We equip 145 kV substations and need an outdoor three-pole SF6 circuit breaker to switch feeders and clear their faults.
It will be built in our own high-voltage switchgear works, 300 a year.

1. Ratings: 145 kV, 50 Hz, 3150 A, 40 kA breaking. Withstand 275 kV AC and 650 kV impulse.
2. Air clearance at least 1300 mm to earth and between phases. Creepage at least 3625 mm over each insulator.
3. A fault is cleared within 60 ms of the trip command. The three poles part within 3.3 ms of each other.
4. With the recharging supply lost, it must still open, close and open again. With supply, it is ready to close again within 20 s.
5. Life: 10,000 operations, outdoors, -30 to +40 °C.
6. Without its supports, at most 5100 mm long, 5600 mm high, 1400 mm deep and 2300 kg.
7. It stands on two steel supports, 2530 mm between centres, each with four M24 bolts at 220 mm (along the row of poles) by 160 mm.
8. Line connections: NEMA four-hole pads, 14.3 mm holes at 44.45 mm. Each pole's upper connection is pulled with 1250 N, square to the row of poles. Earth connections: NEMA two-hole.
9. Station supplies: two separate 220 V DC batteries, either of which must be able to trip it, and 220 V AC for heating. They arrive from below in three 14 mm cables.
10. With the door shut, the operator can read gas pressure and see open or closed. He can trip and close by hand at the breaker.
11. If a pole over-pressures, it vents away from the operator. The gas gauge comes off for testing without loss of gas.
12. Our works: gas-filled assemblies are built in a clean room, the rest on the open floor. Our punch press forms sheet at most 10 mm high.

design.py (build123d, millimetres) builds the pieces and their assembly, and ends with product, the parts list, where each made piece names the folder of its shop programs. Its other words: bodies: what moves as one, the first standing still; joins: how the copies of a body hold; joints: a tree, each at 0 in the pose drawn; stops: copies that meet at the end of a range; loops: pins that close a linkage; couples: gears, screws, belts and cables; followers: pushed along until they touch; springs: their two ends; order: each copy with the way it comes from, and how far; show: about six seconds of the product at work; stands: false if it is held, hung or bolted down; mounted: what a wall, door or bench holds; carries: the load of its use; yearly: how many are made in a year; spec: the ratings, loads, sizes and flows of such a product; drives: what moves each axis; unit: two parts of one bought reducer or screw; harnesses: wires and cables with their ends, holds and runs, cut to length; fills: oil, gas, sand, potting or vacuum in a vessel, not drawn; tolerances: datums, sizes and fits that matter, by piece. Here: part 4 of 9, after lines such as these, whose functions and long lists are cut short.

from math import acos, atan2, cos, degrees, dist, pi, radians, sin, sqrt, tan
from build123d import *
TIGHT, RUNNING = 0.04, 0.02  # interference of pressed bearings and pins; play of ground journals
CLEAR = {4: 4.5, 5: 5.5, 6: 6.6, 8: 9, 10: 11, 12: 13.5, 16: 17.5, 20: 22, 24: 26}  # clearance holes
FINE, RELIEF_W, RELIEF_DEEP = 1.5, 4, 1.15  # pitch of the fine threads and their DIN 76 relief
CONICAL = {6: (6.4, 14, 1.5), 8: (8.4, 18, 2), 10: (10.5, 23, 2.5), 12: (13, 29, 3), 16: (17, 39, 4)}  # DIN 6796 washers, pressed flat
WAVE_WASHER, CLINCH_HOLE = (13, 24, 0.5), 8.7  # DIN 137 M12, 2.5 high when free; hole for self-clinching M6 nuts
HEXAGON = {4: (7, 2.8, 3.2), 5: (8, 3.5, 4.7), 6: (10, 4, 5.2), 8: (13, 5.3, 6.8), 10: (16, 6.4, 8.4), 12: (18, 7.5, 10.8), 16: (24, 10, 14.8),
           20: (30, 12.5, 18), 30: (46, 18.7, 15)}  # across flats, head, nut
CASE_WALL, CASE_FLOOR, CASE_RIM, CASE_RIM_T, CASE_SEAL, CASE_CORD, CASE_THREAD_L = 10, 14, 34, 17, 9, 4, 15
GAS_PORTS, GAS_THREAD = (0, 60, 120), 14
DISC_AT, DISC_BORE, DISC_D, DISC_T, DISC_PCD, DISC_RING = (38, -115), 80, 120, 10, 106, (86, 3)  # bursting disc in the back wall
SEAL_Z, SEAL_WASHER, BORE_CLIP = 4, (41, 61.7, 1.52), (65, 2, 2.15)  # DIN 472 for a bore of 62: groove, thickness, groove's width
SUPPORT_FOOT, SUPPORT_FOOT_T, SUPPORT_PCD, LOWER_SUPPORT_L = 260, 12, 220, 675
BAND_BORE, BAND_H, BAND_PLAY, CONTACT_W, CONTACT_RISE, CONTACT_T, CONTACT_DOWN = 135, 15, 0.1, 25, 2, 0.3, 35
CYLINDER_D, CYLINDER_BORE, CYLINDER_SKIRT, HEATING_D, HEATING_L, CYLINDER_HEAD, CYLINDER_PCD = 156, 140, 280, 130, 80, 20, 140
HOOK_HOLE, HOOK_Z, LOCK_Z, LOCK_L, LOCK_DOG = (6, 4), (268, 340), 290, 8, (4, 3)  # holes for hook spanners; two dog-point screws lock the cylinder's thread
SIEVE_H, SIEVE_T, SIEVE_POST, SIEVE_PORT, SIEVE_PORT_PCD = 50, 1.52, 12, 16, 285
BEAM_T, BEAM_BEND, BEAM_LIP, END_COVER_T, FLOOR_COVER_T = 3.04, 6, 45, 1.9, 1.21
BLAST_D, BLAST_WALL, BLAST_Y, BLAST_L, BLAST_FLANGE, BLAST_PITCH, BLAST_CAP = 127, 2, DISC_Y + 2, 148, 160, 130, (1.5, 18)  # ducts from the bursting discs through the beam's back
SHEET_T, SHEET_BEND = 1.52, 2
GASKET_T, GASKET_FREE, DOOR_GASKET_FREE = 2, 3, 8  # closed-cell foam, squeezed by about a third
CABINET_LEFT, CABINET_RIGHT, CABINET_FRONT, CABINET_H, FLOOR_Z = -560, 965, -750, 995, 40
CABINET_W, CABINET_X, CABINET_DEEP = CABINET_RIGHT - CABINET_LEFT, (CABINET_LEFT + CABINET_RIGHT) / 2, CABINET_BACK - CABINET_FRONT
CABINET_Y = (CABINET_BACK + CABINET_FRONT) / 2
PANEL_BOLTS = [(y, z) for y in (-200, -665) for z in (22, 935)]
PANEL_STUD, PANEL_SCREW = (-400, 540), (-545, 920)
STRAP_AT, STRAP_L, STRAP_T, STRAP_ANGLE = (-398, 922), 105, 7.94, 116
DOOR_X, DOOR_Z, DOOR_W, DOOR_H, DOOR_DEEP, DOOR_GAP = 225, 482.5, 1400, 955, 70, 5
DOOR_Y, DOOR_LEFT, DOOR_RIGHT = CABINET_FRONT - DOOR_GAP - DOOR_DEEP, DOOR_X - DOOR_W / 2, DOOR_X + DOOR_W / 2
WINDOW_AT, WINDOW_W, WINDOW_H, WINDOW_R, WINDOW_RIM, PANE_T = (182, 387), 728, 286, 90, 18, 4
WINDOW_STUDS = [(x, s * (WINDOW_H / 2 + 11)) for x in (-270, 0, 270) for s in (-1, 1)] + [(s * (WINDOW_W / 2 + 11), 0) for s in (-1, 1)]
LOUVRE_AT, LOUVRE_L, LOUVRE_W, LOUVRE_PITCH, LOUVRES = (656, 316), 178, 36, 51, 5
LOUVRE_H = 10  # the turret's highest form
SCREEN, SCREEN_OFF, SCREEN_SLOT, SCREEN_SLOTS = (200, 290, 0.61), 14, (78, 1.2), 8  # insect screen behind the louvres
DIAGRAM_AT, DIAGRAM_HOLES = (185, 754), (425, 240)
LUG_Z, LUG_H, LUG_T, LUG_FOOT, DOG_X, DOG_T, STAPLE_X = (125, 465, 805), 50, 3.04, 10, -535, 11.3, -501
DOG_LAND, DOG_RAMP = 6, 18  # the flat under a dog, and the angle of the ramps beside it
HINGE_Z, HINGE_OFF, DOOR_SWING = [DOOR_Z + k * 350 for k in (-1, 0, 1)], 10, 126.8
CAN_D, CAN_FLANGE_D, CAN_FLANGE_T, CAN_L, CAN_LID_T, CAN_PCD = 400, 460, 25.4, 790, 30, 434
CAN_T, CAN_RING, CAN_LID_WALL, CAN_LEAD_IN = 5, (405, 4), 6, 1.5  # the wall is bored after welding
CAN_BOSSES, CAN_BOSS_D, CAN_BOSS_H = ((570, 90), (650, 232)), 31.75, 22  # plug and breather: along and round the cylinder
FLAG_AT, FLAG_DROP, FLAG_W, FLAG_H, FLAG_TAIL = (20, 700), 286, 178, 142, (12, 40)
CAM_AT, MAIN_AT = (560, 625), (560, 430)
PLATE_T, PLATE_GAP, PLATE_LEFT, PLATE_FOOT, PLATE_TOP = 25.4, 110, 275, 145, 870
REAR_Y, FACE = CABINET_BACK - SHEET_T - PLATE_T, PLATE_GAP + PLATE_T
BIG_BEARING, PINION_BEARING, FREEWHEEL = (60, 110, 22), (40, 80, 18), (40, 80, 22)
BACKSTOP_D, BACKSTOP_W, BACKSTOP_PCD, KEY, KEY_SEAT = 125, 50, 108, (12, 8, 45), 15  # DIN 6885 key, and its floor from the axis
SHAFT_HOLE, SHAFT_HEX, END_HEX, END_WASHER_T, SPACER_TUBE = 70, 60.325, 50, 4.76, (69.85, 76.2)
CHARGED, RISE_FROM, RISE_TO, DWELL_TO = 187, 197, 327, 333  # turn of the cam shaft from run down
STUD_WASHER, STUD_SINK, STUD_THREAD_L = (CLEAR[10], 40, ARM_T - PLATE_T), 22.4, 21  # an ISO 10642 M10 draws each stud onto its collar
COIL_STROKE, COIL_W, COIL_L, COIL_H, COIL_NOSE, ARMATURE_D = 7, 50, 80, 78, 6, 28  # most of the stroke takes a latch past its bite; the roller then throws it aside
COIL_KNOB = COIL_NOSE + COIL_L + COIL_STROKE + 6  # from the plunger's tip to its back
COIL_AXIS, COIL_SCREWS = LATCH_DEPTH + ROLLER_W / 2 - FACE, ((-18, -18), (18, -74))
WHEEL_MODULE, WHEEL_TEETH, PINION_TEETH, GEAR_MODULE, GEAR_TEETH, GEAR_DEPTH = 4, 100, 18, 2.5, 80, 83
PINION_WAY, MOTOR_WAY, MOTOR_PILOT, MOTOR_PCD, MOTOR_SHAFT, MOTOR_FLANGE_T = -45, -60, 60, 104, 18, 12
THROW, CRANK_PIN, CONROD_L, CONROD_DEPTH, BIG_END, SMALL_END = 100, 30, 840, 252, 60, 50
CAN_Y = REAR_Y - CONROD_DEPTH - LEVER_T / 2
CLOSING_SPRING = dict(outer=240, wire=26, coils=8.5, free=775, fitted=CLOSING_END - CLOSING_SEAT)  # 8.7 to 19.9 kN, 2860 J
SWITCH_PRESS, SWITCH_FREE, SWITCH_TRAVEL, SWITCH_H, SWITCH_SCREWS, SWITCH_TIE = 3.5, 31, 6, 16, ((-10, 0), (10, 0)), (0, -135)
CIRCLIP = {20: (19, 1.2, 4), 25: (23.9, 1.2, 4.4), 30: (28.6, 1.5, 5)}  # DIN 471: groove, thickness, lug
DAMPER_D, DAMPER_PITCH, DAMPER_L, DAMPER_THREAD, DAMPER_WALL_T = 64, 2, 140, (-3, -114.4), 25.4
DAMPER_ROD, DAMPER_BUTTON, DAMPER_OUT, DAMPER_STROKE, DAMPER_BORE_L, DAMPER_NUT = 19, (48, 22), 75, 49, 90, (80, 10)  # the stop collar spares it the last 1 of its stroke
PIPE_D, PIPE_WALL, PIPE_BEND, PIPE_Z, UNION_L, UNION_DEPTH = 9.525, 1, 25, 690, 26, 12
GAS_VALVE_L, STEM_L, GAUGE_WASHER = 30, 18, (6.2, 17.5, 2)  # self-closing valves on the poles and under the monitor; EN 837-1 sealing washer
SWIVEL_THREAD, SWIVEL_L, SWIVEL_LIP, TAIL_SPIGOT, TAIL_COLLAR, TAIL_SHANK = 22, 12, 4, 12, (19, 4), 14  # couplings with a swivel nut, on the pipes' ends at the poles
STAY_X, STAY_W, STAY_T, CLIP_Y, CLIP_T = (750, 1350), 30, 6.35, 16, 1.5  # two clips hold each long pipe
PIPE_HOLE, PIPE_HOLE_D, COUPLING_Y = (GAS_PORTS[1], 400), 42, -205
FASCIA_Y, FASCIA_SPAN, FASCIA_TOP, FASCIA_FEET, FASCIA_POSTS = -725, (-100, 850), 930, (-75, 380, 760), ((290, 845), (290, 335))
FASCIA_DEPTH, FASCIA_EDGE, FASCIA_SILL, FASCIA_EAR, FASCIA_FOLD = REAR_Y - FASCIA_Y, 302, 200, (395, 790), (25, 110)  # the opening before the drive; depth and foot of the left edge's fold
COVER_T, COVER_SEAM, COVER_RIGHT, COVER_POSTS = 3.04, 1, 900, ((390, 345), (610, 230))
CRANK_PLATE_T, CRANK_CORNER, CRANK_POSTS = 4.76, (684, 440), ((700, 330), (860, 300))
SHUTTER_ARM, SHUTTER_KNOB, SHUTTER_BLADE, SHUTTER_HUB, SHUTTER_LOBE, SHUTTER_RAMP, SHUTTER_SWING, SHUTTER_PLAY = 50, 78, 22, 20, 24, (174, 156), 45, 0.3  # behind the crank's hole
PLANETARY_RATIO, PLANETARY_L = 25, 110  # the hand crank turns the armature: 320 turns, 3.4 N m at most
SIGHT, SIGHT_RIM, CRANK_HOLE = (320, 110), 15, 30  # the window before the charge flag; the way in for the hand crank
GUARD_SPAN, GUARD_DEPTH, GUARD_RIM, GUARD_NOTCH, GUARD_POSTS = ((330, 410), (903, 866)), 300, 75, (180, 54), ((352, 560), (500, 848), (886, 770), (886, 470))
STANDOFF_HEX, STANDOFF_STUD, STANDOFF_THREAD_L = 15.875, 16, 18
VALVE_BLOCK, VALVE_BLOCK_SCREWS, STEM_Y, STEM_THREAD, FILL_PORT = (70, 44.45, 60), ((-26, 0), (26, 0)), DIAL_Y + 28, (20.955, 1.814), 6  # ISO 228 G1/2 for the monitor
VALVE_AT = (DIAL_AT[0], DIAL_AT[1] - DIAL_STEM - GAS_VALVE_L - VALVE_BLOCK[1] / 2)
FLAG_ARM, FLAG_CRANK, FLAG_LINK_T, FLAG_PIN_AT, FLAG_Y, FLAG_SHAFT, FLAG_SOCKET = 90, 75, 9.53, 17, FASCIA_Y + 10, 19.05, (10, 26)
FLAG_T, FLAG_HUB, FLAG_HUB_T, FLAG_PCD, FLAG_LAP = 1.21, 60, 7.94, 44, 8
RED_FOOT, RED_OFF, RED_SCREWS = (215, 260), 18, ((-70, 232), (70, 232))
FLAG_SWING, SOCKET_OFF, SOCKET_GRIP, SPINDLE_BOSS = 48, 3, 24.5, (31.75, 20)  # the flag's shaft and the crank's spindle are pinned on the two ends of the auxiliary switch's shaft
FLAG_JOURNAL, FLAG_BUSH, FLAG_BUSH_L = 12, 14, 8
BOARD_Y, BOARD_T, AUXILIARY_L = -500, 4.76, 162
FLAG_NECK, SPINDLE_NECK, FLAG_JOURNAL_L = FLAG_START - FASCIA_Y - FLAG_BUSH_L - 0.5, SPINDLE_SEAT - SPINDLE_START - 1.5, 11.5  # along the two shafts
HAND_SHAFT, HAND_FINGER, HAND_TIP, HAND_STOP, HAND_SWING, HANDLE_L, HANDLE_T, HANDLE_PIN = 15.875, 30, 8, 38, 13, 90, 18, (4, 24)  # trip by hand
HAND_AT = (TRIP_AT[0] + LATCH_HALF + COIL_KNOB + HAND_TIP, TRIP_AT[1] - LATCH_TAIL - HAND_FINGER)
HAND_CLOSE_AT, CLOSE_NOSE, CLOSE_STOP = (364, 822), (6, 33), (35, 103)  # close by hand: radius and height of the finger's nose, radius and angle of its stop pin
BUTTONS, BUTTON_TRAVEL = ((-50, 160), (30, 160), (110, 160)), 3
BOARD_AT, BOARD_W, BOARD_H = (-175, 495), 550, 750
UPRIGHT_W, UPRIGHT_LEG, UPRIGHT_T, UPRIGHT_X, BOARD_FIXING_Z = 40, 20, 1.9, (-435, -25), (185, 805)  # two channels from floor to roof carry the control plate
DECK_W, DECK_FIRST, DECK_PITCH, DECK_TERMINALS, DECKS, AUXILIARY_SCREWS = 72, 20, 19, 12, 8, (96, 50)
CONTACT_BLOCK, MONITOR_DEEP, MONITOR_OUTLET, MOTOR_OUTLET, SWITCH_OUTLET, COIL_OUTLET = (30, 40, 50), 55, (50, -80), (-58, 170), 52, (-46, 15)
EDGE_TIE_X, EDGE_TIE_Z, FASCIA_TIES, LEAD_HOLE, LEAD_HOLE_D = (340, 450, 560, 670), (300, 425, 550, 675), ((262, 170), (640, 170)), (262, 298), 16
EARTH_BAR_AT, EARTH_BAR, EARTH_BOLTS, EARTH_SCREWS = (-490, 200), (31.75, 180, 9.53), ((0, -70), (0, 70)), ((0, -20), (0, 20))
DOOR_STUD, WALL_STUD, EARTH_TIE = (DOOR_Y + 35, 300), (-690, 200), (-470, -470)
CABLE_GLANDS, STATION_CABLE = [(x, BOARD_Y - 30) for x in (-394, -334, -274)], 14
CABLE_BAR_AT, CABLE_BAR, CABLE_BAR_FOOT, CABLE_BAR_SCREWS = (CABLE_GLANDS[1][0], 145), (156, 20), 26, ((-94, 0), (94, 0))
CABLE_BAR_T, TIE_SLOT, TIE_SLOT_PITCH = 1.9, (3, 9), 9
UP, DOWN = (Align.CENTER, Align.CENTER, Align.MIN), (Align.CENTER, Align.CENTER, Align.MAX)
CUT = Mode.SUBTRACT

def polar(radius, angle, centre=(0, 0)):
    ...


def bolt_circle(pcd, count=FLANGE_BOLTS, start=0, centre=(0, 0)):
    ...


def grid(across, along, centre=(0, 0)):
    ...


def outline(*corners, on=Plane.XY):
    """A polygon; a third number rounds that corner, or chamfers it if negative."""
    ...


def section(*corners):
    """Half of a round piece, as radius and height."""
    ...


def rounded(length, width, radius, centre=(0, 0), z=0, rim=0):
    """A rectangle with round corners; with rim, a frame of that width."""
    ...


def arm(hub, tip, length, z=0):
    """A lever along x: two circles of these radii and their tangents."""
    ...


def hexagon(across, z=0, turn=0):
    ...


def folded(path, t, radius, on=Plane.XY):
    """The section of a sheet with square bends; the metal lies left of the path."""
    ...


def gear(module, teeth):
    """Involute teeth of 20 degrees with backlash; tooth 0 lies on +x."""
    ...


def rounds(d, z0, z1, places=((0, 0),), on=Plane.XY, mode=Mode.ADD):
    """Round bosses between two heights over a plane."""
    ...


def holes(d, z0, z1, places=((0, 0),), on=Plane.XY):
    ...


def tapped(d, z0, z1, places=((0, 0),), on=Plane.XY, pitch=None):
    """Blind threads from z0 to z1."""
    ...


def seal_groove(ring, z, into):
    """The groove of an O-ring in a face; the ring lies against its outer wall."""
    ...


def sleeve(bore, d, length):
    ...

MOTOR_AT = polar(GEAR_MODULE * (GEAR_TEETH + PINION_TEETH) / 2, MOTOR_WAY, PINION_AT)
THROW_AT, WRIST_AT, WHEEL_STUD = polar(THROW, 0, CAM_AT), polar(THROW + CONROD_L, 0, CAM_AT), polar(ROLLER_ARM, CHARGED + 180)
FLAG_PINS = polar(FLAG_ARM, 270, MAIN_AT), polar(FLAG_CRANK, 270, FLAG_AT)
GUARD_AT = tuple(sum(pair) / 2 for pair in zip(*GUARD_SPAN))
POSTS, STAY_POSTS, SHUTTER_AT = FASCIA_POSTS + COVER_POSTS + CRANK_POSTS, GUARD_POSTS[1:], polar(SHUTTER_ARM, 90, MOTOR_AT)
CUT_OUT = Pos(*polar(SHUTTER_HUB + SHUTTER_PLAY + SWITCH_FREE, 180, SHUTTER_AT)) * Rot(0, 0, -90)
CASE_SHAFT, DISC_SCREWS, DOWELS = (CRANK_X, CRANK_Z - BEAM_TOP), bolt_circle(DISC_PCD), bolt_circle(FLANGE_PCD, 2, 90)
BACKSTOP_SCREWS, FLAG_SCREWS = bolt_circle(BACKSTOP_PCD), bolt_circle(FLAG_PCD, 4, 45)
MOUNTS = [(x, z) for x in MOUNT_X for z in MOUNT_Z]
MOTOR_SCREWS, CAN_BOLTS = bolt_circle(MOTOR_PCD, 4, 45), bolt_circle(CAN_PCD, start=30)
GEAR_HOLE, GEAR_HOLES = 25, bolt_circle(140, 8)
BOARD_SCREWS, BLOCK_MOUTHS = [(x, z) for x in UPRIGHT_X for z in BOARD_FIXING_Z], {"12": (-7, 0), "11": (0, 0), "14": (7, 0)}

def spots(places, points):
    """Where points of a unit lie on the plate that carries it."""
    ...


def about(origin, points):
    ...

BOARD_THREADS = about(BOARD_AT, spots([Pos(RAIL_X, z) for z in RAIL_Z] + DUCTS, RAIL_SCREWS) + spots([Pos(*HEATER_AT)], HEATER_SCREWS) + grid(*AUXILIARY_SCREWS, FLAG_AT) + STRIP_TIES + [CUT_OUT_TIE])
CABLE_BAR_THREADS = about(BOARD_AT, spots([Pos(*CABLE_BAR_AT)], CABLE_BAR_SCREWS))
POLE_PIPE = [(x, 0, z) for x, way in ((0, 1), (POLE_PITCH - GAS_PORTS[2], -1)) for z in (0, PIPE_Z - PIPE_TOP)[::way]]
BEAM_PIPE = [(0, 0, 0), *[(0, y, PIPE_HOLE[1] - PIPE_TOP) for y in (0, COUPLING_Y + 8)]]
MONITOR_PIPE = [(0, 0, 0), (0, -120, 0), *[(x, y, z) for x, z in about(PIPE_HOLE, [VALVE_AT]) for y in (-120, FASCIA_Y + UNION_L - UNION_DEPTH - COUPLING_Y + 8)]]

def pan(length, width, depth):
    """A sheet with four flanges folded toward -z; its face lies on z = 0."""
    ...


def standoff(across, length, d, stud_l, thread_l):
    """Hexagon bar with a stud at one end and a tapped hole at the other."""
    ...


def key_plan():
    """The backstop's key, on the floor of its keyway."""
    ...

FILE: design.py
def make_reduction_gear():
    with BuildPart() as part:
        extrude(gear(GEAR_MODULE, GEAR_TEETH), FREEWHEEL[2])
        holes(FREEWHEEL[1] - TIGHT, 0, FREEWHEEL[2])
        holes(GEAR_HOLE, 0, FREEWHEEL[2], GEAR_HOLES)
    return part.part


def make_gear_spacer():
    return sleeve(PINION_BEARING[0] + 0.1, 50, PLATE_GAP - GEAR_DEPTH - FREEWHEEL[2])


def make_motor_pinion():
    with BuildPart() as part:
        extrude(gear(GEAR_MODULE, PINION_TEETH), FREEWHEEL[2] + 2)
        holes(MOTOR_SHAFT - TIGHT, 0, FREEWHEEL[2] + 2)
        Box(MOTOR_SHAFT / 2 + 2.8, 6, FREEWHEEL[2] + 2, align=(Align.MIN, Align.CENTER, Align.MIN), mode=CUT)  # DIN 6885 keyway
    return part.part


# ---- Cabinet and door
def make_cabinet_shell():
    """Both sides and the roof; the origin is in the middle of the cabinet's foot."""
    half, origin = CABINET_W / 2, (CABINET_Y, 0)
    can = (CAN_Y - CABINET_Y, CAM_AT[1])
    with BuildPart() as part:
        extrude(folded([(half, 0), (half, CABINET_H), (-half, CABINET_H), (-half, 0)], SHEET_T, SHEET_BEND, Plane.XZ), CABINET_DEEP / 2 - SHEET_T, both=True)
        extrude(Plane.YZ * rounded(390, 770, 20, (20, 475)), -half, mode=CUT)  # service opening
        holes(14.9, 0, -half, about(origin, PANEL_BOLTS), Plane.YZ)
        holes(CLEAR[8], 0, -half, about(origin, [PANEL_SCREW]), Plane.YZ)
        holes(CLEAR[8], -half, half, about(origin, [STRAP_AT]), Plane.YZ)
        holes(6, 0, half, about(origin, [WALL_STUD]), Plane.YZ)
        holes(CLOSING_SPRING["outer"] + 20, 0, half, [can], Plane.YZ)
        holes(CLEAR[8], 0, half, bolt_circle(CAN_PCD, start=30, centre=can), Plane.YZ)
    return part.part


def cabinet_wall():
    half, corner = CABINET_W / 2, SHEET_BEND + SHEET_T
    return outline((-half, 0), (half, 0), (half, CABINET_H, corner), (-half, CABINET_H, corner))

def make_cabinet_back():
    with BuildPart() as part:
        extrude(cabinet_wall(), SHEET_T)
        for d, places in ((SHAFT_HOLE, [MAIN_AT]), (PIPE_HOLE_D, [PIPE_HOLE]), (CLEAR[16], MOUNTS), (CLEAR[12], spots([Pos(*EARTH_BAR_AT)], EARTH_BOLTS))):
            holes(d, 0, SHEET_T, about((CABINET_X, 0), places))
    return part.part


def make_door_frame():
    with BuildPart() as part:
        extrude(cabinet_wall(), SHEET_T)
        extrude(rounded(DOOR_W - 40, DOOR_H - 60, 15, (DOOR_X - CABINET_X, DOOR_Z + 12)), SHEET_T, mode=CUT)
        holes(CLEAR[10], 0, SHEET_T, [(DOG_X - CABINET_X, z) for z in LUG_Z[::2]])
    return part.part


def make_cabinet_floor():
    with BuildPart() as part:
        Box(CABINET_W - 2 * SHEET_T, CABINET_DEEP - 2 * SHEET_T, SHEET_T, align=UP)
        holes(32.3, 0, SHEET_T, about((CABINET_X, CABINET_Y), CABLE_GLANDS))  # EN 62444 gland holes M32
        holes(CLINCH_HOLE, 0, SHEET_T, about((CABINET_X, CABINET_Y), [(x, FASCIA_Y + 22) for x in FASCIA_FEET]))
    return part.part


def make_upright():
    """Welded to floor and roof; the origin is on its face, at the cabinet's foot."""
    half, foot = UPRIGHT_W / 2, FLOOR_Z + SHEET_T
    with BuildPart() as part:
        extrude(folded([(-half, UPRIGHT_LEG), (-half, 0), (half, 0), (half, UPRIGHT_LEG)], UPRIGHT_T, SHEET_BEND, Plane.XY.offset(foot)), CABINET_H - SHEET_T - foot)
        holes(CLINCH_HOLE, 0, -UPRIGHT_T, [(0, z) for z in BOARD_FIXING_Z], Plane.XZ)
        tips = spots([Pos(*CABLE_BAR_AT)], CABLE_BAR_SCREWS) + grid(*AUXILIARY_SCREWS, FLAG_AT)
        holes(8, 0, -UPRIGHT_T, [(x - middle, z) for x, z in tips for middle in UPRIGHT_X if abs(x - middle) < half], Plane.XZ)  # clear of the plate's screws
    return part.part


def make_spindle_boss():
    return sleeve(FLAG_BUSH, *SPINDLE_BOSS)


def panel_plan(rim=0):
    with BuildSketch() as sketch:
        add(rounded(CABINET_DEEP - 10, CABINET_H - 8, 4, (0, CABINET_H / 2 - 1), rim=rim))
        for d, places in ((CLEAR[12], [*PANEL_BOLTS, PANEL_STUD]), (CLEAR[8], [PANEL_SCREW, STRAP_AT])):
            with Locations(*about((CABINET_Y, 0), places)):
                Circle(d / 2, mode=CUT)
    return sketch.sketch


def make_side_panel():
    with BuildPart() as part:
        extrude(panel_plan(), -SHEET_T)
    return part.part


def make_panel_gasket():
    with BuildPart() as part:
        extrude(panel_plan(rim=95), -GASKET_FREE)
    return part.part


def make_lifting_strap():
    with BuildPart() as part:
        extrude(arm(12, 16, STRAP_L), STRAP_T)
        holes(CLEAR[8], 0, STRAP_T)
        holes(14, 0, STRAP_T, [(STRAP_L, 0)])
    return part.part


def louvre_hood(z):
    """It opens downward."""
    half, low, high = LOUVRE_L / 2, -LOUVRE_W / 2, LOUVRE_W / 2
    with BuildPart() as part:
        extrude(outline((low, z), (high, z), (low, z + LOUVRE_H), on=Plane.YZ), half, both=True)
        extrude(section((-half, z), (half, z), (half - LOUVRE_H, z + LOUVRE_H), (LOUVRE_H - half, z + LOUVRE_H)), LOUVRE_W, both=True, mode=Mode.INTERSECT)
    return part.part


def make_door():
    window, louvres, diagram = about((DOOR_X, DOOR_Z), [WINDOW_AT, LOUVRE_AT, DIAGRAM_AT])
    hood, hollow = louvre_hood(0), louvre_hood(-SHEET_T)
    with BuildPart() as part:
        add(pan(DOOR_W, DOOR_H, DOOR_DEEP))  # its corners are welded shut before painting; the beads are left out
        extrude(rounded(WINDOW_W, WINDOW_H, WINDOW_R, window), -SHEET_T, mode=CUT)
        holes(5, -SHEET_T, 0, spots([Pos(*window)], WINDOW_STUDS))
        holes(CLEAR[6], -SHEET_T, 0, grid(*DIAGRAM_HOLES, diagram))
        holes(6, 0, DOOR_W / 2, [(DOOR_STUD[1] - DOOR_Z, DOOR_Y - DOOR_STUD[0])], Plane.YZ)
        with Locations(louvres):
            with GridLocations(1, LOUVRE_PITCH, 1, LOUVRES):
                add(hood)
                add(hollow, mode=CUT)
    return part.part


def make_vent_screen():
    """It is bonded behind the louvres, beside the window's gasket; the origin is in the louvres' middle."""
    (width, height, t), (length, gap) = SCREEN, SCREEN_SLOT
    with BuildPart() as part:
        with BuildSketch():
            add(rounded(width, height, 5, (SCREEN_OFF, 0)))
            with GridLocations(length + 4, LOUVRE_PITCH, 2, LOUVRES):
                with GridLocations(1, 2 * gap, 1, SCREEN_SLOTS):
                    Rectangle(length, gap, mode=CUT)
        extrude(amount=-t)
    return part.part


def make_door_gasket():
    with BuildPart() as part:
        extrude(rounded(DOOR_W + 10, DOOR_H + 10, 5, rim=16), DOOR_GASKET_FREE)
        for z in HINGE_Z:  # it passes the hinges
            extrude(rounded(16, 110, 2, (DOOR_W / 2 + HINGE_OFF, z - DOOR_Z)), DOOR_GASKET_FREE, mode=CUT)
    return part.part


def window_layer(grown, rim, t, studs=True):
    with BuildPart() as part:
        extrude(rounded(WINDOW_W + 2 * grown, WINDOW_H + 2 * grown, WINDOW_R + grown, rim=rim), t)
        if studs:
            holes(CLEAR[6], 0, t, WINDOW_STUDS)
    return part.part


def make_window_frame():
    return window_layer(WINDOW_RIM, WINDOW_RIM, LUG_T, studs=False)


def make_window_gasket():
    return window_layer(WINDOW_RIM + 5, WINDOW_RIM + 5, -GASKET_FREE)


def make_window_pane():
    return window_layer(WINDOW_RIM + 5, 0, -PANE_T)


def make_diagram_plate():
    with BuildPart() as part:
        extrude(rounded(DIAGRAM_HOLES[0] + 30, DIAGRAM_HOLES[1] + 30, 5), -SHEET_T)
        holes(CLEAR[6], -SHEET_T, 0, grid(*DIAGRAM_HOLES))
    return part.part


def make_door_lug():
    """It wraps the door's front left edge, which is its origin."""
    foot = DOOR_DEEP + DOOR_GAP - LUG_FOOT + LUG_T
    with BuildPart() as part:
        extrude(folded([(48, 0), (-1.5, 0), (-1.5, foot), (-45, foot)], LUG_T, 3), LUG_H / 2, both=True)
        with Locations((STAPLE_X - DOOR_LEFT, foot)):
            Box(24, 4 * LUG_T, 9, mode=CUT)
    return part.part


def make_dog_boss():
    return sleeve(10, 25.4, LUG_FOOT)


def make_door_dog():
    with BuildPart() as part:
        extrude(arm(13, 10, 30), DOG_T)
        extrude(Rot(0, 0, 180) * arm(13, 8, 41), DOG_T)
        y, z = polar(DOG_T, DOG_RAMP, (DOG_LAND / 2, 0))
        for way in (-1, 1):  # it rides up on the lug and draws the door onto its gasket
            extrude(outline((way * DOG_LAND / 2, 0), (way * y, 0), (way * y, z), on=Plane.YZ), 50, both=True, mode=CUT)
        holes(12.1, 0, DOG_T)
    return part.part


def make_padlock_staple():
    with BuildPart() as part:
        extrude(outline((-9.5, 0), (9.5, 0), (9.5, -38, 9), (-9.5, -38, 9)), END_WASHER_T / 2, both=True)
        holes(9, -END_WASHER_T, END_WASHER_T, [(0, -26)])
    return part.part


# ---- Spring cylinder
def make_cylinder_shell():
    with BuildPart() as part:
        rounds(CAN_D, 0, CAN_L - 2 * CAN_FLANGE_T)
        holes(CAN_D - 2 * CAN_T, 0, CAN_L)
        for along, angle in CAN_BOSSES:
            holes(CAN_BOSS_D + 0.2, 0, CAN_D, [(0, along - CAN_FLANGE_T)], Plane.YZ.rotated((0, 0, angle)))
    return part.part


def make_cylinder_flange():
    bore, rim = CAN_D / 2 - CAN_T, CAN_FLANGE_D / 2
    with BuildPart() as part:
        revolve(section((bore, 0, -CAN_LEAD_IN), (rim, 0, -3), (rim, CAN_FLANGE_T, -3), (bore, CAN_FLANGE_T)), Axis.Z)
        revolve(seal_groove(CAN_RING, 0, 1), Axis.Z, mode=CUT)
        holes(CLEAR[8], 0, CAN_FLANGE_T, CAN_BOLTS)
    return part.part


def make_cylinder_lid():
    rim, room = CAN_FLANGE_D / 2, CAN_D / 2 - 5
    with BuildPart() as part:
        revolve(section((room, 0), (rim, 0, -2), (rim - 1, CAN_LID_T, 5), (0, CAN_LID_T), (0, CAN_LID_T - CAN_LID_WALL), (room - 1, CAN_LID_T - CAN_LID_WALL, 6)), Axis.Z)
        holes(CLEAR[8], 0, CAN_LID_T, CAN_BOLTS)
    return part.part


def make_cylinder_boss():
    return sleeve(20, CAN_BOSS_D, CAN_BOSS_H)


# ---- Fascia, position flag, control plate, gas pipes
def flag_window():
    """About the flag's shaft."""
    half, top, foot = FLAG_W / 2, FLAG_H / 2 - FLAG_DROP, -FLAG_H / 2 - FLAG_DROP
    return [(-half, top, 20), (-half, foot, 10), (20, foot), (30, foot - FLAG_TAIL[1], 10), (half + FLAG_TAIL[0], foot - FLAG_TAIL[1], 10), (half, foot + 10), (half, top, 10)]


def make_fascia():
    """It stays in place, with monitor, flag, buttons and handles. The origin is under the middle pole, on its face."""
    (left, right), (ear, chin), (deep, foot), floor, bend = FASCIA_SPAN, FASCIA_EAR, FASCIA_FOLD, FLOOR_Z + SHEET_T, SHEET_BEND + SHEET_T
    with BuildPart() as part:
        extrude(folded([(0, FASCIA_TOP), (0, floor), (38, floor)], SHEET_T, SHEET_BEND, Plane.YZ.offset(left)), right - left)
        extrude(folded([(left - 2 * bend, deep), (left - 2 * bend, 0), (left, 0)], SHEET_T, SHEET_BEND, Plane.XY.offset(foot)), FASCIA_TOP - foot)
        extrude(section((right, FASCIA_SILL), (right, FASCIA_TOP), (ear, FASCIA_TOP), (ear, chin, 5), (FASCIA_EDGE, chin, 6), (FASCIA_EDGE, FASCIA_SILL, 6)), -SHEET_T, mode=CUT)
        extrude(Pos(FLAG_AT[0], 0, FLAG_AT[1]) * section(*flag_window()), -SHEET_T, mode=CUT)
        for d, places in ((CLEAR[8], FASCIA_POSTS), (22.5, BUTTONS), (FLAG_BUSH, [FLAG_AT, HAND_AT, HAND_CLOSE_AT]), (26, [VALVE_AT]),  # IEC 60947-5-1 holes for the controls
                          (CLEAR[6], spots([Pos(*VALVE_AT)], VALVE_BLOCK_SCREWS) + spots([Pos(FLAG_AT[0], 0)], RED_SCREWS)), (LEAD_HOLE_D, [LEAD_HOLE])):
            holes(d, 0, -SHEET_T, places, Plane.XZ)
        holes(CLEAR[6], floor, floor + SHEET_T, [(x, 22) for x in FASCIA_FEET])
    return part.part


def make_drive_cover():
    """It shuts the drive off from the operator and carries nothing but its pane; five screws free it."""
    left, sill, ear, chin = FASCIA_EDGE + COVER_SEAM, FASCIA_SILL + COVER_SEAM, FASCIA_EAR[0] + COVER_SEAM, FASCIA_EAR[1] - COVER_SEAM
    notch, step = CRANK_CORNER[0] - COVER_SEAM, CRANK_CORNER[1] + COVER_SEAM
    with BuildPart() as part:
        extrude(outline(*about(CAM_AT, [(left, sill, 5), (notch, sill, 5), (notch, step, 6), (COVER_RIGHT, step, 5), (COVER_RIGHT, FASCIA_TOP, 5), (ear, FASCIA_TOP, 5),
                                        (ear, chin, 6), (left, chin, 5)])), COVER_T)
        extrude(rounded(*SIGHT, 20), COVER_T, mode=CUT)
        holes(CLEAR[8], 0, COVER_T, about(CAM_AT, COVER_POSTS + STAY_POSTS))
    return part.part


def make_crank_plate():
    """It guides the hand crank, and carries shutter and cut-out switch; the slot for the shutter's knob stops it both ways. The origin is on the shutter's pivot."""
    (left, top), sill, right, short = CRANK_CORNER, FASCIA_SILL + COVER_SEAM, FASCIA_SPAN[1], degrees(SHUTTER_PLAY / SHUTTER_KNOB)
    with BuildPart() as part:
        extrude(outline(*about(SHUTTER_AT, [(left, sill, 5), (right, sill, 5), (right, 250, 20), (COVER_RIGHT, 300, 20), (COVER_RIGHT, top, 5), (left, top, 5)])), CRANK_PLATE_T)
        with BuildSketch():
            with BuildLine(mode=Mode.PRIVATE):
                way = CenterArc((0, 0), SHUTTER_KNOB, 270 + short, SHUTTER_SWING - 2 * short)
            SlotArc(way, 8 + 2 * SHUTTER_PLAY)
        extrude(amount=CRANK_PLATE_T, mode=CUT)
        for d, places in ((CRANK_HOLE, [MOTOR_AT]), (CLEAR[8], CRANK_POSTS), (CLEAR[4], spots([CUT_OUT], SWITCH_SCREWS)), (6, [SHUTTER_AT])):
            holes(d, 0, CRANK_PLATE_T, about(SHUTTER_AT, places))
    return part.part


def make_crank_shutter():
    """It hangs behind the crank's hole. Its lobe has opened the motor's cut-out before the crank can pass, and the crank keeps it aside."""
    with BuildPart() as part:
        with BuildSketch():
            with BuildLine():
                lobe = CenterArc((0, 0), SHUTTER_LOBE, SHUTTER_RAMP[1], -SHUTTER_SWING)
                Polyline(lobe @ 1, polar(SHUTTER_HUB, 90), (0, 0), polar(SHUTTER_HUB, SHUTTER_RAMP[0]), lobe @ 0)
            make_face()
        extrude(amount=FLAG_LINK_T, dir=(0, 0, 1))
        extrude(Rot(0, 0, 270) * arm(SHUTTER_HUB, SHUTTER_BLADE, SHUTTER_ARM), FLAG_LINK_T)
        extrude(Rot(0, 0, 270) * Pos(SHUTTER_ARM, 0) * arm(SHUTTER_BLADE, 10, SHUTTER_KNOB - SHUTTER_ARM), FLAG_LINK_T)
        holes(8.1, 0, FLAG_LINK_T)
        holes(6, 0, FLAG_LINK_T, [(0, -SHUTTER_KNOB)])
    return part.part


def make_sight_pane():
    with BuildPart() as part:
        extrude(rounded(SIGHT[0] + 2 * SIGHT_RIM, SIGHT[1] + 2 * SIGHT_RIM, 20), -PANE_T)
    return part.part


def make_fascia_stay():
    """It holds the guard on its post, and carries the drive's cover."""
    return standoff(STANDOFF_HEX, FASCIA_DEPTH - GUARD_DEPTH - SHEET_T, 8, STANDOFF_STUD, STANDOFF_THREAD_L)


def make_fascia_post():
    return standoff(STANDOFF_HEX, FASCIA_DEPTH - FACE - SHEET_T, 8, STANDOFF_STUD, STANDOFF_THREAD_L)


def make_guard_post():
    return standoff(STANDOFF_HEX, GUARD_DEPTH - FACE - SHEET_T, 8, STANDOFF_STUD, STANDOFF_THREAD_L)


def make_drive_guard():
    """It covers wheel, pinion and crank; the slots show the charge flag at the left when the spring is charged, at the right when it is run down."""
    (left, low), (right, high) = GUARD_SPAN
    with BuildPart() as part:
        add(pan(right - left, high - low, GUARD_RIM))
        holes(CLEAR[8], -SHEET_T, 0, about(GUARD_AT, GUARD_POSTS))
        extrude(Plane.YZ * rounded(GUARD_NOTCH[0], 2 * GUARD_NOTCH[1], 5, (CAM_AT[1] - GUARD_AT[1], -GUARD_RIM)), right - left, mode=CUT)  # for the connecting rod
        extrude(rounded(HAND_SHAFT + 6, 2 * (high - HAND_CLOSE_AT[1]) + HAND_SHAFT + 6, 10, about(GUARD_AT, [(HAND_CLOSE_AT[0], high)])[0]), -GUARD_RIM, mode=CUT)  # it comes off past the closing handle's shaft
        with BuildSketch():
            with Locations(*about(GUARD_AT, [THROW_AT, polar(THROW, -CHARGED, CAM_AT)])):
                with GridLocations(12, 1, 5, 1):
                    SlotOverall(70, 6, rotation=90)
        extrude(amount=-SHEET_T, mode=CUT)
    return part.part


def socket_shaft(shoulder):
    """It is pinned on the auxiliary switch's shaft, and its far end runs in a bush."""
    body, journal, end = FLAG_SHAFT / 2, FLAG_JOURNAL / 2 - 0.025, shoulder + FLAG_JOURNAL_L
    with BuildPart() as part:
        revolve(section((0, 0), (body, 0), (body, shoulder, -0.5), (journal, shoulder), (journal, end, -1), (0, end)), Axis.Z)
        holes(FLAG_SOCKET[0], 0, FLAG_SOCKET[1])
        holes(3, -FLAG_SHAFT, FLAG_SHAFT, [(0, FLAG_PIN_AT)], Plane.YZ)
    return part.part


def make_flag_shaft():
    return socket_shaft(FLAG_NECK)


def make_flag_spindle():
    return socket_shaft(SPINDLE_NECK)


def make_flag_hub():
    with BuildPart() as part:
        rounds(FLAG_HUB, 0, FLAG_HUB_T)
        holes(FLAG_SHAFT, 0, FLAG_HUB_T)
        holes(6, 0, FLAG_HUB_T, FLAG_SCREWS)
    return part.part


def make_flag_crank():
    with BuildPart() as part:
        extrude(arm(20, 11, FLAG_CRANK), FLAG_LINK_T)
        holes(FLAG_SHAFT, 0, FLAG_LINK_T)
        holes(6, 0, FLAG_LINK_T, [(FLAG_CRANK, 0)])
    return part.part


def make_flag_link():
    length = dist(*FLAG_PINS)
    with BuildPart() as part:
        extrude(arm(10, 10, length), FLAG_LINK_T)
        holes(8.1, 0, FLAG_LINK_T, [(0, 0), (length, 0)])
    return part.part


def make_open_flag():
    """A shutter behind the fascia: it fills the flag's window while the breaker is open, and swings away behind the monitor as it closes."""
    half, top, foot, hub = FLAG_W / 2 + FLAG_LAP, FLAG_H / 2 - FLAG_DROP + FLAG_LAP, -FLAG_H / 2 - FLAG_DROP - FLAG_LAP, FLAG_HUB / 2
    with BuildPart() as part:
        extrude(outline((-hub, hub, 20), (-half, top, 20), (-half, foot, 10), (10, foot - FLAG_TAIL[1], 20), (half + FLAG_TAIL[0], foot - FLAG_TAIL[1], 10),
                        (half, top, 20), (hub, hub, 20)), FLAG_T)
        extrude(outline((-20, -55, 15), (28 - half, top + 18, 15), (half - 28, top + 18, 15), (20, -55, 15)), FLAG_T, mode=CUT)
        holes(FLAG_SHAFT + 0.3, 0, FLAG_T)
        holes(CLEAR[6], 0, FLAG_T, FLAG_SCREWS)
    return part.part


def make_closed_flag():
    """It stands behind the shutter; the origin is on the fascia's back, plumb under the flag's shaft."""
    half, top, (foot, step) = FLAG_W / 2 + FLAG_TAIL[0] + FLAG_LAP, FLAG_AT[1] - FLAG_DROP + FLAG_H / 2 + 2 * FLAG_LAP, RED_FOOT
    with BuildPart() as part:
        extrude(folded([(RED_OFF, top), (RED_OFF, step), (0, step), (0, foot)], SHEET_T, SHEET_BEND, Plane.YZ), half, both=True)
        holes(CLEAR[6], 0, -SHEET_T, RED_SCREWS, Plane.XZ)
    return part.part


def make_control_plate():
    with BuildPart() as part:
        extrude(rounded(BOARD_W, BOARD_H, 5), BOARD_T)
        holes(CLEAR[6], 0, BOARD_T, about(BOARD_AT, BOARD_SCREWS))
        holes(FLAG_BUSH, 0, BOARD_T, about(BOARD_AT, [FLAG_AT]))
        holes(6, 0, BOARD_T, CABLE_BAR_THREADS)
        holes(4, 0, BOARD_T, BOARD_THREADS)
    return part.part


def make_earth_bar():
    """Its bolts pass through the cabinet's back and take the station's earth strap outside."""
    with BuildPart() as part:
        Box(*EARTH_BAR, align=UP)
        holes(CLEAR[12], 0, EARTH_BAR[2], EARTH_BOLTS)
        holes(6, 0, EARTH_BAR[2], EARTH_SCREWS)
    return part.part


def make_cable_bar():
    """The station's cables are tied to this bridge over their glands."""
    half, rise = CABLE_BAR[0] / 2, BOARD_Y - CABLE_GLANDS[0][1] - STATION_CABLE / 2 - CABLE_BAR_T
    path = [(-half - CABLE_BAR_FOOT, 0), (-half, 0), (-half, rise), (half, rise), (half, 0), (half + CABLE_BAR_FOOT, 0)]
    with BuildPart() as part:
        extrude(folded(path, CABLE_BAR_T, SHEET_BEND, Plane.XZ), CABLE_BAR[1] / 2, both=True)
        holes(CLEAR[6], 0, CABLE_BAR_T, CABLE_BAR_SCREWS)
        with Locations(*[(x - CABLE_BAR_AT[0], 0, rise) for x, _ in CABLE_GLANDS]):
            with GridLocations(TIE_SLOT_PITCH, 1, 2, 1):
                Box(*TIE_SLOT, CABLE_BAR_T, align=UP, mode=CUT)
    return part.part


def pipe(*corners):
    with BuildPart() as part:
        with BuildLine() as way:
            FilletPolyline(*corners, radius=PIPE_BEND)
        with BuildSketch(Plane(corners[0], z_dir=Vector(corners[1]) - Vector(corners[0]))):
            Circle(PIPE_D / 2)
            Circle(PIPE_D / 2 - PIPE_WALL, mode=CUT)
        sweep(path=way.line)
    return part.part


def make_pole_pipe():
    return pipe(*POLE_PIPE)


def make_beam_pipe():
    return pipe(*BEAM_PIPE)


def make_monitor_pipe():
    return pipe(*MONITOR_PIPE)


def make_valve_block():
    """The pipe enters from behind; the monitor stands on top, the fill coupling at the right."""
    width, height, deep = VALVE_BLOCK
    stem = FASCIA_Y - STEM_Y
    with BuildPart() as part:
        Box(width, height, deep, align=UP)
        tapped(GAS_THREAD, 0, CASE_THREAD_L, pitch=FINE)
        holes(7, 0, stem)
        tapped(STEM_THREAD[0], -height / 2, 20 - height / 2, [(0, stem)], Plane.XZ, STEM_THREAD[1])
        tapped(GAS_THREAD, width / 2, width / 2 - CASE_THREAD_L, [(0, stem)], Plane.YZ, FINE)
        holes(FILL_PORT, 0, width / 2, [(0, stem)], Plane.YZ)
        tapped(6, 0, 14, VALVE_BLOCK_SCREWS)
    return part.part


# ---- Bought: standard parts
def hex_bolt(d, length):
    with BuildPart() as part:
        extrude(hexagon(HEXAGON[d][0]), HEXAGON[d][1])
        rounds(d, -length, 0)
    return part.part


def cap_screw(d, length, shoulder=(0, 0)):
    """With shoulder (diameter, length), a shoulder screw; the origin is where its thread begins."""
    head, high = ({5: 9, 8: 13, 12: 18}[shoulder[0]], 0.9 * d) if shoulder[0] else ({4: 7, 6: 10, 8: 13, 10: 16, 12: 18}[d], d)
    with BuildPart() as part:
        rounds(d, -length, 0)
        if shoulder[0]:
            rounds(shoulder[0], 0, shoulder[1])
        rounds(head, shoulder[1], shoulder[1] + high)
        extrude(hexagon({4: 3, 6: 5, 8: 6, 10: 8, 12: 10}[d], shoulder[1] + high), -0.55 * d, mode=CUT)
    return part.part


def sprung_screw(d, length):
    """A cap screw with a captive conical washer, which can't drop into the pole; the origin is under the washer."""
    _, outside, t = CONICAL[d]
    screw = cap_screw(d, length)
    with BuildPart() as part:
        rounds(outside, 0, t)
        with Locations((0, 0, t)):
            add(screw)
    return part.part


def button_screw(d, length):
    head, high, key = {4: (7.6, 2.2, 2.5), 6: (10.5, 3.3, 4)}[d]
    with BuildPart() as part:
        revolve(section((0, -length), (d / 2, -length), (d / 2, 0), (head / 2, 0), (head / 2, high, high - 0.5), (0, high)), Axis.Z)
        extrude(hexagon(key, high), -key / 2, mode=CUT)
    return part.part


def set_screw(d, length):
    with BuildPart() as part:
        rounds(d, -length, 0)
        extrude(hexagon(d / 2), -0.75 * d, mode=CUT)
    return part.part


def make_lock_screw():
    """ISO 4028; the origin is where the dog begins."""
    dog, length = LOCK_DOG
    with BuildPart() as part:
        rounds(6, 0, LOCK_L - length)
        rounds(dog, -length, 0)
        extrude(hexagon(3, LOCK_L - length), -2, mode=CUT)
    return part.part


def make_stud_screw():
    with BuildPart() as part:
        revolve(section((0, -25), (5, -25), (5, 5 - STUD_SINK / 2), (STUD_SINK / 2, 0), (0, 0)), Axis.Z)
        extrude(hexagon(6), -4, mode=CUT)
    return part.part


def make_backstop_key():
    with BuildPart() as part:
        extrude(key_plan(), KEY[1])
    return part.part


def nut(d, across=None, high=None):
    with BuildPart() as part:
        extrude(hexagon(across or HEXAGON[d][0]), high or HEXAGON[d][2])
        holes(d, 0, 2 * d)
    return part.part


def make_clinch_nut():
    return stepped((CLINCH_HOLE, -0.9, 0), (11, 0, 4), bore=6)


def make_weld_nut():
    with BuildPart() as part:
        extrude(hexagon(19), 10)
        rounds(14.8, -1.4, 0)
        holes(12, -1.4, 10)
    return part.part


def stepped(*steps, bore=0):
    """Round steps of diameter, from and to."""
    with BuildPart() as part:
        for step in steps:
            rounds(*step)
        if bore:
            holes(bore, min(s[1] for s in steps), max(s[2] for s in steps))
    return part.part


def spring_pin(d, length):
    """ISO 8752, as it sits in its hole."""
    with BuildPart() as part:
        rounds(d, 0, length)
        holes(0.6 * d, 0, length)
        Box(d, 0.12 * d, length, align=(Align.MIN, Align.CENTER, Align.MIN), mode=CUT)
    return part.part


def o_ring(bore, cord):
    with BuildPart() as part:
        Torus((bore + cord) / 2, cord / 2)
    return part.part


def garter_spring(bore, coil, wire):
    with BuildPart() as part:
        with BuildSketch(Plane.XZ):
            with Locations(((bore + coil) / 2, 0)):
                Circle(coil / 2)
                Circle(coil / 2 - wire, mode=CUT)
        revolve(axis=Axis.Z, revolution_arc=358)
    return part.part


def laid_ring(*plan):
    """An O-ring as it lies in a groove along a rounded rectangle."""
    way = rounded(*plan).wire()
    with BuildPart() as part:
        with BuildSketch(Plane(way @ 0, z_dir=way % 0)):
            Circle(CASE_CORD / 2)
        sweep(path=way)
    return part.part


def make_damper_nut():
    rim, high = DAMPER_NUT[0] / 2, DAMPER_NUT[1]
    with BuildPart() as part:
        revolve(section((DAMPER_D / 2, 0), (rim, 0, -2), (rim, high), (DAMPER_D / 2, high)), Axis.Z)
        with PolarLocations(rim, 4):
            Box(5, 6, high, align=UP, mode=CUT)
    return part.part


def circlip(d):
    groove, t, lug = CIRCLIP[d]
    with BuildPart() as part:
        rounds(groove + lug, 0, t, [(0, lug / 8)])
        rounds(lug, 0, t, [(s * lug, -(groove + lug) / 2 + 0.9) for s in (-1, 1)])
        holes(groove, 0, t)
        holes(2, 0, t, [(s * lug, -(groove + lug) / 2 + 0.7) for s in (-1, 1)])
        Box(0.9 * lug, d, t, align=(Align.CENTER, Align.MAX, Align.MIN), mode=CUT)
    return part.part


def make_seal_circlip():
    groove, t, _ = BORE_CLIP
    eyes = [polar(groove / 2 - 5, 270 + s * 20) for s in (-1, 1)]
    with BuildPart() as part:
        rounds(groove, 0, t)
        holes(groove - 9, 0, t, [(0, -1)])
        rounds(7, 0, t, eyes)
        holes(2.5, 0, t, eyes)
        Box(13, groove, t, align=(Align.CENTER, Align.MAX, Align.MIN), mode=CUT)
    return part.part


def bearing_rings(bore, outside, width):
    split = bore + 0.32 * (outside - bore)
    return sleeve(bore, split, width), sleeve(split + 0.1, outside, width)


def backstop_rings():
    bore, race = PINION_BEARING[0], 66
    with BuildPart() as inner:
        add(stepped((52, 0, 1), (race, 1, BACKSTOP_W), bore=bore))
        Box(KEY[0], KEY_SEAT + KEY[1] + 0.3, BACKSTOP_W, align=(Align.CENTER, Align.MAX, Align.MIN), mode=CUT)
    with BuildPart() as outer:
        add(sleeve(race + 0.1, BACKSTOP_D, BACKSTOP_W))
        holes(CLEAR[8], 0, BACKSTOP_W, BACKSTOP_SCREWS)
    return inner.part, outer.part


def needle_bearing(bore, outside, width):
    """The needles and the drawn cup."""
    with BuildPart() as cup:
        rounds(outside, 0, width)
        holes(outside - 2, 1, width - 1)
        holes(bore + 0.8, 0, width)
    return stepped((outside - 2.04, 1.1, width - 1.1), bore=bore), cup.part


def make_sliding_contact():
    """An open band of louvres, arched from the groove's floor to the cylinder's bore."""
    crest, half = CYLINDER_BORE / 2, CONTACT_W / 2
    outer = [(crest - CONTACT_RISE + CONTACT_T, -half), (crest, -1), (crest, 1), (crest - CONTACT_RISE + CONTACT_T, half)]
    with BuildPart() as part:
        revolve(section(*outer, *about((CONTACT_T, 0), outer)[::-1]), Axis.Z, 358)
    return part.part


def make_sieve_bag():
    with BuildPart() as part:
        rounds(SUPPORT_PCD - SIEVE_POST - 0.1, 0, SIEVE_H)
        chamfer(part.edges().filter_by(GeomType.CIRCLE), 6)
    return part.part

def make_eye_bolt():
    with BuildPart() as part:
        revolve(section((0, -36), (12, -36), (12, 0), (25, 0), (25, 8), (6, 18), (0, 18)), Axis.Z)
        with Locations(Location((0, 0, 45.2), (90, 0, 0))):
            Torus(34.9, 9.9)
    return part.part


def hex_fitting(thread, across, high, nose=(), bores=(), length=12):
    """A plug, union or gland; its thread points to -z."""
    with BuildPart() as part:
        rounds(thread, -length, 0)
        extrude(hexagon(across), high)
        if nose:
            rounds(nose[0], high, nose[1])
        for bore in bores:
            holes(*bore)
    return part.part


def make_pipe_union():
    return hex_fitting(GAS_THREAD, 19, UNION_L, bores=[(7, -12, UNION_L), (PIPE_D, UNION_L - UNION_DEPTH, UNION_L)])


def make_fill_coupling():
    return hex_fitting(GAS_THREAD, 27, 12, (26, 45), [(FILL_PORT, -12, 12)])


def make_pole_valve():
    """The coupling's spigot seals in its mouth, and pushes it open with the last two turns of the nut."""
    return hex_fitting(GAS_THREAD, 24, GAS_VALVE_L - SWIVEL_L - 4, (SWIVEL_THREAD, GAS_VALVE_L), [(7, -12, GAS_VALVE_L), (TAIL_SPIGOT, GAS_VALVE_L - SWIVEL_L - 1, GAS_VALVE_L)])


def make_coupling_tail():
    """Silver-soldered on the pipe; the origin is on the valve's end."""
    collar, high = TAIL_COLLAR
    with BuildPart() as part:
        add(stepped((TAIL_SPIGOT, -SWIVEL_L, 0), (collar, 0, high), (TAIL_SHANK, high, UNION_L), bore=7))
        holes(PIPE_D + 0.06, UNION_L - UNION_DEPTH, UNION_L)
    return part.part


def make_coupling_nut():
    """It turns on the tail, so that a pole is shut off with the pipe at rest."""
    seat = TAIL_COLLAR[1]
    with BuildPart() as part:
        extrude(hexagon(27, -SWIVEL_L), SWIVEL_L + seat + SWIVEL_LIP)
        holes(SWIVEL_THREAD, -SWIVEL_L, seat)
        holes(TAIL_SHANK + 0.2, seat, seat + SWIVEL_LIP)
    return part.part


def make_monitor_valve():
    """Its swivel nut draws the monitor's stem onto the sealing washer; it shuts when the monitor is taken off."""
    seat = GAS_VALVE_L - STEM_L - GAUGE_WASHER[2]
    return hex_fitting(STEM_THREAD[0], 30, GAS_VALVE_L - 2, bores=[(7, -14, GAS_VALVE_L), (STEM_THREAD[0], seat, GAS_VALVE_L)], length=14)


def make_pipe_clip():
    """The pipe lies along x, under z = 0."""
    half = PIPE_D / 2
    with BuildPart() as part:
        extrude(folded([(CLIP_Y + 8, 0), (half, 0), (half, -PIPE_D), (-half, -PIPE_D), (-half, -2)], CLIP_T, 3, Plane.YZ), 8, both=True)
        holes(CLEAR[6], -CLIP_T, 0, [(0, CLIP_Y)])
    return part.part


def make_bursting_disc():
    with BuildPart() as part:
        add(sleeve(DISC_BORE, DISC_D, DISC_T))
        rounds(DISC_BORE, DISC_T / 2, DISC_T / 2 + 0.5)
        revolve(seal_groove(DISC_RING, 0, 1), Axis.Z, mode=CUT)
        holes(CLEAR[6], 0, DISC_T, DISC_SCREWS)
    return part.part


def make_blast_cap():
    """It keeps the weather out of the duct, and blows off with the disc."""
    wall, deep = BLAST_CAP
    with BuildPart() as part:
        rounds(BLAST_D + 2 * wall, -deep, wall)
        fillet(part.edges().group_by(Axis.Z)[-1], wall)
        holes(BLAST_D - TIGHT, -deep, 0)
    return part.part


def make_trip_handle():
    with BuildPart() as part:
        extrude(arm(13, 8, HANDLE_L, HANDLE_T / 2), HANDLE_T / 2)
        rounds(26, 0, HANDLE_T / 2)
        fillet(part.edges().group_by(Axis.Z)[-1], 2)
        holes(FLAG_JOURNAL, 0, HANDLE_T)
        holes(HANDLE_PIN[0], -HANDLE_T, HANDLE_T, [(0, HANDLE_T / 2)], Plane.XZ)
    return part.part


def make_cable_gland():
    return hex_fitting(32, 36, 20, (30, 28), [(STATION_CABLE, -8, 28), (25, -8, 6)], 8)


def make_pipe_grommet():
    wall = SHEET_T + BEAM_T
    return stepped((PIPE_HOLE_D + 2, -wall - 2, -wall), (PIPE_HOLE_D, -wall, 0), (PIPE_HOLE_D + 8, 0, 2), bore=PIPE_D)


def make_pipe_coupling():
    with BuildPart() as part:
        extrude(hexagon(19), 8 + UNION_DEPTH, both=True)
        holes(7, -8, 8)
        for end in (-1, 1):
            holes(PIPE_D, 8 * end, (8 + UNION_DEPTH) * end)
    return part.part


def hinge_half(upper):
    """Weld-on hinge with a drop profile; its welding edge points to +x."""
    way = 1 if upper else -1
    with BuildPart() as part:
        revolve(section((0, 0), (8, 0), (8, 50 * way, 7), (0, 50 * way)), Axis.Z)
        extrude(outline((5, -6), (HINGE_OFF, -3), (HINGE_OFF, 3), (5, 6)), 42 * way)
        rounds(9.1 if upper else 9, 0, 38 if upper else 36, mode=CUT if upper else Mode.ADD)
    return part.part


# ---- Bought: units
def make_motor_case():
    with BuildPart() as part:
        add(stepped((MOTOR_PILOT - 0.05, -6, 0), (122, 0, MOTOR_FLANGE_T), (86, MOTOR_FLANGE_T, PLANETARY_L), (82, PLANETARY_L, 265), (60, 265, 275), bore=MOTOR_SHAFT + 0.1))
        holes(CLEAR[8], 0, MOTOR_FLANGE_T, MOTOR_SCREWS)
        extrude(rounded(44, 44, 4, (0, MOTOR_OUTLET[0] + 6), MOTOR_OUTLET[1] + 20), 60)  # terminal box and its gland
        extrude(Pos(0, MOTOR_OUTLET[0]) * hexagon(19, MOTOR_OUTLET[1]), 20)
    return part.part


def make_motor_shaft():
    end = GEAR_DEPTH - 1 - FACE
    with BuildPart() as part:
        rounds(MOTOR_SHAFT, end, PLANETARY_L)
        with Locations((0, 0, end + 2)):  # key
            Box(MOTOR_SHAFT / 2 + 2.5, 6, 20, align=(Align.MIN, Align.CENTER, Align.MIN))
    return part.part


def make_motor_armature():
    with BuildPart() as part:
        rounds(MOTOR_SHAFT, PLANETARY_L + 0.5, 278)
        with Locations((0, 0, 278)):  # square for the hand crank
            Box(12, 12, 20, align=UP)
    return part.part


def make_coil_body():
    """The plunger's tip is above the origin and pushes toward +y."""
    with BuildPart() as part:
        extrude(rounded(COIL_W, COIL_L, 3, (0, -COIL_NOSE - COIL_L / 2)), COIL_H)
        holes(8.1, 0, COIL_NOSE + COIL_L, [(0, COIL_AXIS)], Plane.XZ)
        holes(ARMATURE_D + 0.2, 30, 60 + COIL_STROKE, [(0, COIL_AXIS)], Plane.XZ)
        holes(CLEAR[6], 0, COIL_H, COIL_SCREWS)
        rounds(11, -COIL_W / 2, -COIL_W / 2 - COIL_NOSE, [COIL_OUTLET], Plane.YZ)
    return part.part


def make_coil_plunger():
    with BuildPart() as part:
        rounds(8, 0.3, COIL_KNOB, [(0, COIL_AXIS)], Plane.XZ)
        fillet(part.edges().group_by(Axis.Y)[-1], 3)
        rounds(ARMATURE_D, 30 + COIL_STROKE, 60 + COIL_STROKE, [(0, COIL_AXIS)], Plane.XZ)
        rounds(20, COIL_KNOB - 5, COIL_KNOB, [(0, COIL_AXIS)], Plane.XZ)  # release by hand
    return part.part


def make_limit_switch_body():
    with BuildPart() as part:
        extrude(rounded(30, 50, 2, (0, -13)), SWITCH_H)
        holes(4.3, 0, SWITCH_H, SWITCH_SCREWS)
        rounds(12, SWITCH_OUTLET - 15, SWITCH_OUTLET, [(0, SWITCH_H / 2)], Plane.XZ)  # cable boot
        holes(8.2, -12, SWITCH_TRAVEL - 4, [(0, SWITCH_H / 2)], Plane.XZ)
    return part.part


def make_limit_switch_plunger():
    with BuildPart() as part:
        rounds(8, -4, 6.6 - SWITCH_FREE, [(0, SWITCH_H / 2)], Plane.XZ)
        rounds(11, SWITCH_H / 2 - 2, SWITCH_H / 2 + 2, [(0, SWITCH_FREE - 5.5)])
    return part.part
